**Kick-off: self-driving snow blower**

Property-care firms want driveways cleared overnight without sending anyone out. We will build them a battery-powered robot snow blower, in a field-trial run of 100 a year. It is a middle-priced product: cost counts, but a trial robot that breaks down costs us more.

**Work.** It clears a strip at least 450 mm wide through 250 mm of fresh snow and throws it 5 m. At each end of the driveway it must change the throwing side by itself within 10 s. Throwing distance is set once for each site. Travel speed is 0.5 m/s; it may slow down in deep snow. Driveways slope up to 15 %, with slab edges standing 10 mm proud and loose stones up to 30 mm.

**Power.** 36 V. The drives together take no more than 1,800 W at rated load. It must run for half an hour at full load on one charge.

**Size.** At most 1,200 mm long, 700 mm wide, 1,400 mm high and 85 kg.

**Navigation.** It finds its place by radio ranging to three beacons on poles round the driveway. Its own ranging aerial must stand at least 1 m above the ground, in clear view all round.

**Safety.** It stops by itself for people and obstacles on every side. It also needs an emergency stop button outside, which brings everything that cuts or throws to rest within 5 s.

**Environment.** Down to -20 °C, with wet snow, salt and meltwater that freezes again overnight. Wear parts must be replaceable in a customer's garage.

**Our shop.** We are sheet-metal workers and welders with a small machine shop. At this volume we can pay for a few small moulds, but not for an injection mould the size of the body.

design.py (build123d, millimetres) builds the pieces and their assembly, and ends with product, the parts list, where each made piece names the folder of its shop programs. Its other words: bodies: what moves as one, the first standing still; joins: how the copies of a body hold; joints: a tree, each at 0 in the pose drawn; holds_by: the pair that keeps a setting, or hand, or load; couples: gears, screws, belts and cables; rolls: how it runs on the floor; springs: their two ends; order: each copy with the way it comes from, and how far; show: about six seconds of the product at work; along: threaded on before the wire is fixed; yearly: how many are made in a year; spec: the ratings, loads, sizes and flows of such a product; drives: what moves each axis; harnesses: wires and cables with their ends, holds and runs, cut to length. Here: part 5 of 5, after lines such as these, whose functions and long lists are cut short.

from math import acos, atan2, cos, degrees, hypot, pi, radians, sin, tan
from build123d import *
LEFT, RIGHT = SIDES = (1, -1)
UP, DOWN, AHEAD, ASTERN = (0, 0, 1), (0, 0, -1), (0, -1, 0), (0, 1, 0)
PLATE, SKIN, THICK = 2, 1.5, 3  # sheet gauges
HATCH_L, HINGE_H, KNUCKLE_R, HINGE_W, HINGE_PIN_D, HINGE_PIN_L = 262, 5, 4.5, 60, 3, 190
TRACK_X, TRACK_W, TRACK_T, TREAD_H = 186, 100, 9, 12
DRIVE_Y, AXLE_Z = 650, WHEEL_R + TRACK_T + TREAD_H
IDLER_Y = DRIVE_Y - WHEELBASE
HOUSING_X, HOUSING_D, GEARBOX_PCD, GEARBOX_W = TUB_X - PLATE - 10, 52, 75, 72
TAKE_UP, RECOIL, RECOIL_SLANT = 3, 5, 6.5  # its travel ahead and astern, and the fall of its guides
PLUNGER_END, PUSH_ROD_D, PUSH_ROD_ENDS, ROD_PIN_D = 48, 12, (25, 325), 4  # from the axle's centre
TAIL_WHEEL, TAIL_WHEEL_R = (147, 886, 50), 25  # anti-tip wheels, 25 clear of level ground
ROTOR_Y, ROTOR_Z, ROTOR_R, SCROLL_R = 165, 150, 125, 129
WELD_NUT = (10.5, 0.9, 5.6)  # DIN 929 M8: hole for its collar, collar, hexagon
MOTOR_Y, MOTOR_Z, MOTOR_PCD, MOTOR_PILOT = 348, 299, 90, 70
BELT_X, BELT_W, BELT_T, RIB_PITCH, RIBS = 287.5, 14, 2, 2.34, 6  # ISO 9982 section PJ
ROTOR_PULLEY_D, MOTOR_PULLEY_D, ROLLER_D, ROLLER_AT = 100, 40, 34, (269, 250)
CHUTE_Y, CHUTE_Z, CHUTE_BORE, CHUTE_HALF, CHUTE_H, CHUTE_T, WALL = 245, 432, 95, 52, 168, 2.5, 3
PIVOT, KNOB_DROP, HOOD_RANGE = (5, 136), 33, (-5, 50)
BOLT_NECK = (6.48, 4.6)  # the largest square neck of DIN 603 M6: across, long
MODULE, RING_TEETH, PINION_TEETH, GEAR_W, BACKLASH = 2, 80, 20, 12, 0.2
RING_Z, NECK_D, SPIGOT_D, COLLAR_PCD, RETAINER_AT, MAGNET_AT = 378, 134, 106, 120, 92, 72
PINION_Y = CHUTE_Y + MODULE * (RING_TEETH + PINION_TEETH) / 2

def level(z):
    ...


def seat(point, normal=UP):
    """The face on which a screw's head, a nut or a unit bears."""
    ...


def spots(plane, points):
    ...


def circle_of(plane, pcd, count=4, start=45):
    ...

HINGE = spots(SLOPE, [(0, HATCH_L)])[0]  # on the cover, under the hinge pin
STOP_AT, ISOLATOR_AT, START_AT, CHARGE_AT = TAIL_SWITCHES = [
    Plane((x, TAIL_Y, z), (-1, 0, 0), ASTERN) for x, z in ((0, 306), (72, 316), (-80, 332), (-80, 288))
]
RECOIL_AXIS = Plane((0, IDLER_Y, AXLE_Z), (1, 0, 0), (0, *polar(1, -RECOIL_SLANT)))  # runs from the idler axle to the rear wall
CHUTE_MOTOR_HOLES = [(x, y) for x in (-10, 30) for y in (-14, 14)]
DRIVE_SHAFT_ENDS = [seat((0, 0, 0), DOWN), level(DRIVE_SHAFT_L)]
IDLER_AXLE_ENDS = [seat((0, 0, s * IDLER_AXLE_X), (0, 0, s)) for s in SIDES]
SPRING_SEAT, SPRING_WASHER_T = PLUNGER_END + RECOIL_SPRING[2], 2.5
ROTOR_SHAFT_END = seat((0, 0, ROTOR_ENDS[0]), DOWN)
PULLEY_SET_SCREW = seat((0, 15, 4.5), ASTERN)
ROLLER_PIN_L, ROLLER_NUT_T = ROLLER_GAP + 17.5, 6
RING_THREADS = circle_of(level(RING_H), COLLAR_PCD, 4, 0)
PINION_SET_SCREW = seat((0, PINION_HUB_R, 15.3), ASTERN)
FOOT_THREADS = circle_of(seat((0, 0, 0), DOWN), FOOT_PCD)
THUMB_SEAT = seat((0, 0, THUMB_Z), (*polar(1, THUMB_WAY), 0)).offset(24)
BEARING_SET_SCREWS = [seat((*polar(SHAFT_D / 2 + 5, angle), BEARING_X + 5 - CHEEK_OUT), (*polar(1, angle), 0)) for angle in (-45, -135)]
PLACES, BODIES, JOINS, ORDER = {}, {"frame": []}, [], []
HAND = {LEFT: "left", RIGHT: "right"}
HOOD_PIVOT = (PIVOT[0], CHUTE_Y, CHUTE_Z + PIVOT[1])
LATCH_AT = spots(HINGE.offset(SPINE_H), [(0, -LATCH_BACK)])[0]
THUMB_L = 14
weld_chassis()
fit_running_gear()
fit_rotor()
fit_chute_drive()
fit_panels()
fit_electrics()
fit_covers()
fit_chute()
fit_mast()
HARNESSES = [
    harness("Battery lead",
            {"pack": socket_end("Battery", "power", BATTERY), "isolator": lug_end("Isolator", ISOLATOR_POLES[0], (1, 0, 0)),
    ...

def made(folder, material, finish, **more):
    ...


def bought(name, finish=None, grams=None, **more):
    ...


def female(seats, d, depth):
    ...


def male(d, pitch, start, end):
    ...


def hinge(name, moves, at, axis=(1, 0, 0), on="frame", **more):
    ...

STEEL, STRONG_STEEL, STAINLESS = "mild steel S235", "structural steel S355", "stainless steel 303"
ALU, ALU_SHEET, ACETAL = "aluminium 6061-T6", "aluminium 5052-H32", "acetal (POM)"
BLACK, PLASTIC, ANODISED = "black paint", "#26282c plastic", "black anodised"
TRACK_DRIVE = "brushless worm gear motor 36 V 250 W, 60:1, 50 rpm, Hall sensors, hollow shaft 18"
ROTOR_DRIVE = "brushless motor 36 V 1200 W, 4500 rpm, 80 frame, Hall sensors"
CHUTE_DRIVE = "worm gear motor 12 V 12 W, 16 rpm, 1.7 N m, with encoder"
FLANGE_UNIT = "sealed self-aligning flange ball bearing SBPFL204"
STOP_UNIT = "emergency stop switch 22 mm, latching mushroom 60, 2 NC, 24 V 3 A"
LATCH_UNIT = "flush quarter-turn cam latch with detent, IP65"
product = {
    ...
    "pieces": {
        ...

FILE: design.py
        "Drive shaft": made("drive_shaft", "steel C45", "zinc steel", threads=female(DRIVE_SHAFT_ENDS, 8, 17)),
        "Drive spacer": made("drive_spacer", STAINLESS, "stainless steel"),
        "Idler axle": made("idler_axle", STAINLESS, "stainless steel", threads=female(IDLER_AXLE_ENDS, 8, 17)),
        "Plunger": made("plunger", STAINLESS, "stainless steel"),
        "Push rod": made("push_rod", STEEL, "zinc steel"),
        "Slot cover": made("slot_cover", ACETAL, PLASTIC),
        "Idler spacer": made("idler_spacer", STAINLESS, "stainless steel"),
        "Axle cap": made("axle_cap", STAINLESS, "stainless steel"),
        "End washer": made("end_washer", "stainless steel 304", "stainless steel"),
        "Drum": made("drum", STEEL, BLACK),
        "Rotor hub": made("rotor_hub", STEEL, BLACK),
        "Rotor plug": made("rotor_plug", STEEL, BLACK),
        "Flight left": made("flight_left", STRONG_STEEL, BLACK),
        "Flight right": made("flight_right", STRONG_STEEL, BLACK),
        "Flight edge left": made("flight_edge_left", "TPU", "black rubber"),
        "Flight edge right": made("flight_edge_right", "TPU", "black rubber"),
        "Flight stay": made("flight_stay", STRONG_STEEL, BLACK),
        "Paddle": made("paddle", STEEL, BLACK),
        "Clamp bar": made("clamp_bar", STEEL, BLACK),
        "Paddle edge": made("paddle_edge", "TPU", "black rubber"),
        "Rotor shaft": made("rotor_shaft", STAINLESS, "stainless steel", threads=female([ROTOR_SHAFT_END], 8, 17)),
        "Rotor pulley": made("rotor_pulley", ALU, "aluminium"),
        "Motor pulley": made("motor_pulley", "steel C45", "zinc steel", threads=female([PULLEY_SET_SCREW], 4, 8)),
        "Belt roller": made("belt_roller", ALU, "aluminium"),
        "Roller pin": made("roller_pin", STAINLESS, "stainless steel"),
        "Roller nut": made("roller_nut", STEEL, "zinc steel", threads=female([level(ROLLER_NUT_T)], 6, ROLLER_NUT_T)),
        "Roller spacer": made("roller_spacer", STAINLESS, "stainless steel"),
        "Mast saddle": made("mast_saddle", "PETG", PLASTIC),
        "Chute": made("chute", ALU_SHEET, BLACK),
        "Chute collar": made("chute_collar", ALU, BLACK),
        "Hood": made("hood", "HDPE", PLASTIC),
        "Throat": made("throat", "HDPE", PLASTIC),
        "Beacon cup": made("beacon_cup", "ASA", PLASTIC),
        "Beacon cap": made("beacon_cap", "ASA", PLASTIC),
        "Chute plate": made("chute_plate", ALU_SHEET, "aluminium"),
        "Slide ring": made("slide_ring", ACETAL, "white plastic"),
        "Chute ring": made("chute_ring", "PET", PLASTIC, threads=female(RING_THREADS, 4, 12)),
        "Pinion": made("pinion", STAINLESS, "stainless steel", threads=female([PINION_SET_SCREW], 4, 8)),
        "Retainer": made("retainer", ACETAL, "white plastic"),
        "Mast beam": made("mast_beam", STEEL, BLACK),
        "Mast leg": made("mast_leg", STEEL, BLACK),
        "Mast brace": made("mast_brace", STEEL, BLACK),
        "Gutter": made("gutter", STEEL, BLACK),
        "Mast foot": made("mast_foot", ALU, ANODISED, threads=female(FOOT_THREADS, 5, 12) + female([THUMB_SEAT], 6, 11)),
        "Mast": made("mast", STEEL, BLACK),
        "Electronics tray": made("electronics_tray", ALU_SHEET, "aluminium"),
        "Power board": made("power_board", "FR4", "green plastic"),
        "Control board": made("control_board", "FR4", "green plastic"),
        "Beacon board": made("beacon_board", "FR4", "green plastic"),
        "Track gearmotor": bought(TRACK_DRIVE, "aluminium", 3300, threads=female(circle_of(level(GEARBOX_W / 2), GEARBOX_PCD), 6, 14)
                                  + female(circle_of(seat((0, 0, -GEARBOX_W / 2), DOWN), GEARBOX_PCD), 6, 14)),
        "Gearbox output": bought(TRACK_DRIVE, "steel", 180),
        "Rotor motor": bought(ROTOR_DRIVE, BLACK, 2300, threads=female(circle_of(level(0), MOTOR_PCD), 6, 14)),
        "Rotor motor shaft": bought(ROTOR_DRIVE, "steel", 700),
        "Chute motor": bought(CHUTE_DRIVE, "zinc steel", 330, threads=female(spots(level(0), CHUTE_MOTOR_HOLES), 4, 9)),
        "Chute motor shaft": bought(CHUTE_DRIVE, "steel", 19),
        "Flange bearing": bought(FLANGE_UNIT, "zinc steel", 160),
        "Flange bearing inner": bought(FLANGE_UNIT, "steel", 60, threads=female(BEARING_SET_SCREWS, 5, 5)),
        "Bearing 6004 inner": bought("BEARING 6004"),  # all ball bearings are 2RS, with low-temperature grease
        "Bearing 6004 outer": bought("BEARING 6004"),
        "Bearing 6001 inner": bought("BEARING 6001"),
        "Bearing 6001 outer": bought("BEARING 6001"),
        "Shaft seal": bought("radial shaft seal 25 x 35 x 7", "black rubber", 6, material="rubber NBR"),
        "Idler seal": bought("radial shaft seal 25 x 35 x 7", "black rubber", 6, material="rubber NBR"),
        "Track cord": bought("endless aramid cord ply 1080 x 92 x 1.2, dipped for rubber", "#c8a040 fabric", 130),
        "Recoil spring": bought("die spring ISO 10243 25 x 76, heavy, 99 N/mm, free length 76", "red paint", 130, material="spring steel"),
        "Rod pin": bought("slotted roll pin ISO 8752 4 x 22", "blackened steel", 1.3),
        "Belt": bought("ribbed belt 6 PJ 711", "black rubber", 40, material="rubber EPDM"),
        "Key": bought("parallel key DIN 6885 A 6 x 6 x 25", "steel", 7),
        "Pulley key": bought("parallel key DIN 6885 B 5 x 5 x 12", "steel", 2.4),
        "Tail wheel": bought("castor wheel 50 x 22, rubber on nylon, plain bore 10", "dark grey plastic", 50, material="PA6"),
        "Battery": bought("lithium-ion battery pack 36 V 35 Ah with BMS protection, main and 10 A charge fuses, thermistor and cell warmer", "dark grey plastic", 7500),
        "Battery strap": bought("two-part cam buckle strap 25 mm with eyelet ends", "black fabric", 30, material="fabric"),
        "Rotor driver": bought("brushless motor driver 36 V 40 A, 80 A peak, CAN", "aluminium", 480),
        "Track driver": bought("sealed dual brushless motor driver 36 V 2 x 15 A, CAN", "aluminium", 560),
        "Computer": bought("fanless navigation computer 12 V 6 W with Wi-Fi and CAN", "blue paint", 230),
        "Contactor": bought("sealed DC contactor 48 V 100 A, coil 12 V 3 W", PLASTIC, 220),
        "Rotor brake": bought("dynamic brake unit: 3-pole change-over relay 48 V 60 A with 3 x 0.2 ohm, coil 12 V 2 W", "aluminium", 380),
        "Fuse block": bought("fuse block 58 V with a 60 A MIDI fuse and a 3 A blade fuse", PLASTIC, 90),
        "Isolator": bought("key battery isolator switch 48 V 100 A", "chrome", 130, threads=male(22, 1, 9, -SKIN)),
        "Stop switch": bought(STOP_UNIT, PLASTIC, 45, threads=male(22, 1, 0, -12)),
        "Stop button": bought(STOP_UNIT, "#e03a30 plastic", 30),
        "Start button": bought("sealed push button switch 22 mm, 1 NO, 24 V 2 A", "#b02030 plastic", 25, threads=male(22, 1, 0, -12)),
        "Charge socket": bought("sealed charge socket 22 mm with cap, 2 poles, 42 V 10 A", PLASTIC, 35, threads=male(22, 1, 0, -12)),
        "Panel nut": bought("panel nut M22 x 1", "chrome", 6, threads=female([level(4)], 22, 4)),
        "Front lamp": bought("amber LED marker lamp 12 V 0.5 W, push-in", "#e0a020 plastic", 10, material="PC"),
        "Tail lamp": bought("red LED marker lamp 12 V 0.5 W, push-in, with JST PH socket", "#f02038 plastic", 14, material="PC"),
        "Home switch": bought("flange-mount reed sensor, 1 NO, with JST PH socket", PLASTIC, 5),
        "Radar": bought("sealed obstacle radar sensor 77 GHz, 12 V 1.5 W, CAN, 0.05 to 10 m, 120 x 70 degrees", PLASTIC, 60),
        "Aerial": bought("whip aerial 915 MHz, IP67 stud mount, with U.FL pigtail", PLASTIC, 14, threads=male(6, 1, 0, -10)),
        "Aerial seal": bought("ORING 6x1.5"),
        "Latch": bought(LATCH_UNIT, "grey plastic", 35, material="PA6"),
        "Latch cam": bought(LATCH_UNIT, "chrome", 25),
        "Latch gasket": bought("panel gasket of closed-cell EPDM foam, supplied with the latch", "black rubber", 0.2, material="foam"),
        "Hood knob": bought("lobed knob 28, M6 nut", PLASTIC, 10, threads=female([seat((0, 0, 0), DOWN)], 6, 13)),
        "Thumb screw": bought("lobed thumb screw M6 x 14 with a nylon locking patch", PLASTIC, 14, threads=male(6, 1, 0, -THUMB_L)),
        "Blanking plug": bought("blanking plug for a 25 hole", "dark grey plastic", 3, material="TPE"),
        "Grommet": bought("cable grommet 12 x 20", "black rubber", 2, material="rubber EPDM"),
        "Cable bush": bought("push-in cable bush 16 x 22 x 25", "black rubber", 2, material="rubber EPDM"),
        "Tie mount": bought("self-adhesive cable tie mount 19 x 19", "white plastic", 1, material="PA6"),
        "Spine post": bought("threaded spacer M4 x 25", "brass", 9, threads=female([level(25)], 4, 25)),
        "Mast seal": bought("ORING 25x2"),
        "Magnet": bought("MAGNET 6x3"),
        "Screw M3x6": bought("ISO7380 M3x6", "stainless steel"),
        "Screw M3x8": bought("ISO7380 M3x8", "stainless steel"),
        "Screw M4x8": bought("ISO7380 M4x8", "stainless steel"),
        "Screw M4x10": bought("ISO7380 M4x10", "stainless steel"),
        "Screw M4x20": bought("ISO7380 M4x20", "stainless steel"),
        "Screw M4x25": bought("ISO7380 M4x25", "stainless steel"),
        "Screw M5x8": bought("ISO7380 M5x8", "stainless steel"),
        "Screw M5x10": bought("ISO7380 M5x10", "stainless steel"),
        "Screw M5x12": bought("ISO7380 M5x12", "stainless steel"),
        "Screw M5x20": bought("ISO7380 M5x20", "stainless steel"),
        "Screw M5x25": bought("ISO7380 M5x25", "stainless steel"),
        "Screw M5x30": bought("ISO7380 M5x30", "stainless steel"),
        "Screw M6x12": bought("ISO7380 M6x12", "stainless steel"),
        "Screw M6x16": bought("ISO7380 M6x16", "stainless steel"),
        "Screw M6x25": bought("ISO7380 M6x25", "stainless steel"),
        "Screw M6x45": bought("ISO7380 M6x45", "stainless steel"),
        "Screw M8x12": bought("ISO7380 M8x12", "stainless steel"),
        "Screw M8x16": bought("ISO7380 M8x16", "stainless steel"),
        "Carriage bolt": bought("carriage bolt DIN 603 M6 x 16", "stainless steel", 7, threads=male(6, 1, -BOLT_NECK[1], -16)),
        "Edge screw": bought("flanged button head screw ISO 7380-2 M5 x 10", "stainless steel", 2.8, threads=male(5, 0.8, 0, -10)),
        "Wheel screw": bought("ISO7380 M6x20", "blackened steel"),
        "Compression limiter": bought("knurled headed compression limiter 6.4 x 10 x 8", "blackened steel", 4),
        "Handle screw": bought("ISO4762 M8x16"),
        "Collar screw": bought("ISO4762 M4x16"),
        "Bridge screw": bought("ISO4762 M5x10"),
        "Jack screw": bought("ISO4017 M8x35", "stainless steel"),
        "Cross bolt": bought("ISO4017 M5x70"),
        "Roller screw": bought("ISO10642 M6x40"),
        "Set screw M4": bought("ISO4026 M4x8"),
        "Set screw M5": bought("ISO4026 M5x5"),
        "Tapping screw": bought("TAPPING 2.9x9.5"),
        "Lock nut M5": bought("ISO7040 M5"),
        "Lock nut M6": bought("ISO7040 M6"),
        "Aerial nut": bought("ISO4032 M6"),
        "Clinch nut M3": bought("CLINCH M3"),
        "Clinch nut M4": bought("CLINCH M4"),
        "Clinch nut M5": bought("CLINCH M5"),
        "Clinch nut M6": bought("CLINCH M6"),
        "Weld nut M8": bought("hexagon weld nut DIN 929 M8", BLACK, 6, material=STEEL, threads=female([level(WELD_NUT[2])], 8, sum(WELD_NUT[1:]))),
        "Cover spacer": bought("spacer washer 8.4 x 14 x 2", "stainless steel", 1.6),
        "Sealing washer": bought("bonded washer 5.2 x 14, stainless with a sealing face", "stainless steel", 1),
        "Insert M3": bought("INSERT M3x3"),
        "Washer M3": bought("ISO7089 M3"),
        "Board standoff": bought("STANDOFF M3x10"),
        "Panel stud": bought("STUD M5x12"),
        "Insert M4": bought("INSERT M4x8"),
        "Short insert M4": bought("INSERT M4x4"),
        "Washer M5": bought("ISO7089 M5"),
        "Wide washer M5": bought("wide washer ISO 7093 5.3 x 15 x 1.2", "stainless steel", 1.5),
        "Washer M6": bought("ISO7089 M6"),
        "Washer M12": bought("ISO7089 M12"),
        "Friction washer": bought("NYLON M6"),
        "Clamp washer": bought("nylon washer 3/8 inch, 9.9 x 19 x 1.6", "white plastic", 0.4, material="PA6"),
    },
    "bodies": BODIES,
    "joins": JOINS,

    "joints": [
        *[hinge(f"{HAND[s]} track", f"{HAND[s]} sprocket", (s * TRACK_X, DRIVE_Y, AXLE_Z)) for s in SIDES],
        {"name": "recoil", "type": "slide", "on": "frame", "moves": "idler axle", "at": list(RECOIL_AXIS.origin), "axis": list(RECOIL_AXIS.z_dir),
         "range": [-TAKE_UP, RECOIL]},
        *[hinge(f"{HAND[s]} idler", f"{HAND[s]} idler", (s * TRACK_X, IDLER_Y, AXLE_Z), on="idler axle") for s in SIDES],
        *[hinge(f"{HAND[s]} tail wheel", f"{HAND[s]} tail wheel", (s * TAIL_WHEEL[0], *TAIL_WHEEL[1:])) for s in SIDES],
        hinge("rotor", "rotor", (0, ROTOR_Y, ROTOR_Z)),
        hinge("rotor motor", "rotor motor", (-BELT_X, MOTOR_Y, MOTOR_Z)),
        hinge("belt roller", "belt roller", (-BELT_X, *ROLLER_AT)),
        hinge("chute", "chute", (0, CHUTE_Y, RING_Z), UP, range=[-190, 10]),  # kept by encoder and home switch, not by stops
        hinge("pinion", "pinion", (0, PINION_Y, RING_Z), UP),
        hinge("hood", "hood", HOOD_PIVOT, ASTERN, "chute", range=HOOD_RANGE, holds_by=["Clamp washer-1", "Chute-1"]),
        hinge("hatch", "hatch", HINGE.offset(HINGE_H).origin, (-1, 0, 0), range=[0, 115], after={"latch": 90}),
        hinge("latch", "latch", LATCH_AT.origin, LATCH_AT.z_dir, "hatch", range=[0, 90], holds_by=["Latch-1", "Latch cam-1"]),
        {"name": "stop button", "type": "slide", "on": "frame", "moves": "stop button", "at": list(STOP_AT.origin), "axis": AHEAD,
         "range": [0, 5], "holds_by": ["Stop switch-1", "Stop button-1"]},
    ],
    "springs": [{"copy": "Recoil spring-1", "from": ["frame", list(RECOIL_AXIS.offset(SPRING_SEAT).origin)],
                 "to": ["idler axle", list(RECOIL_AXIS.offset(PLUNGER_END).origin)]}],
    "couples": [
        *[{"follows": f"{HAND[s]} idler", "drive": f"{HAND[s]} track", "between": [f"Track wheel-{2 * k}", f"Track wheel-{2 * k - 1}"],
           "belt": f"Track-{k}"} for k, s in enumerate(SIDES, 1)],
        {"follows": "rotor motor", "drive": "rotor", "between": ["Motor pulley-1", "Rotor pulley-1"], "belt": "Belt-1"},
        {"follows": "belt roller", "drive": "rotor", "between": ["Belt roller-1", "Rotor pulley-1"], "belt": "Belt-1", "crossed": True},
        {"follows": "pinion", "drive": "chute", "ratio": -RING_TEETH / PINION_TEETH, "between": ["Pinion-1", "Chute ring-1"]},
    ],
    "drives": [  # tracks 300 N at 0.55 m/s; paddle tips 24 m/s; both worms hold without a brake
        *[{"joint": f"{HAND[s]} track", "by": [f"Track gearmotor-{k}", f"Gearbox output-{k}"], "rated": 16, "peak": 30, "speed": 300}
          for k, s in enumerate(SIDES, 1)],
        {"joint": "rotor", "by": ["Rotor motor-1", "Rotor motor shaft-1"], "rated": 6, "peak": 12, "speed": 10800},
        {"joint": "chute", "by": ["Chute motor-1", "Chute motor shaft-1"], "rated": 6, "peak": 10, "speed": 24},
    ],
    "rolls": {"along": AHEAD, "wheels": [
        [f"{HAND[s]} {joint}", f"Track wheel-{2 * k + n}"] for n, joint in ((1, "track"), (2, "idler")) for k, s in enumerate(SIDES)]},
    "harnesses": HARNESSES,
    "order": ORDER,
    "show": [
        {"move": {"hood": 30}, "seconds": 1},
        {"move": {"roll": 1000, "rotor": 5040, "chute": -130}, "seconds": 5.5, "steady": True},
    ],
    "spec": {
        "grams": 68000,
        "size": [None, 620, 1245], "volts": 36, "watts": 1800,
    },
}
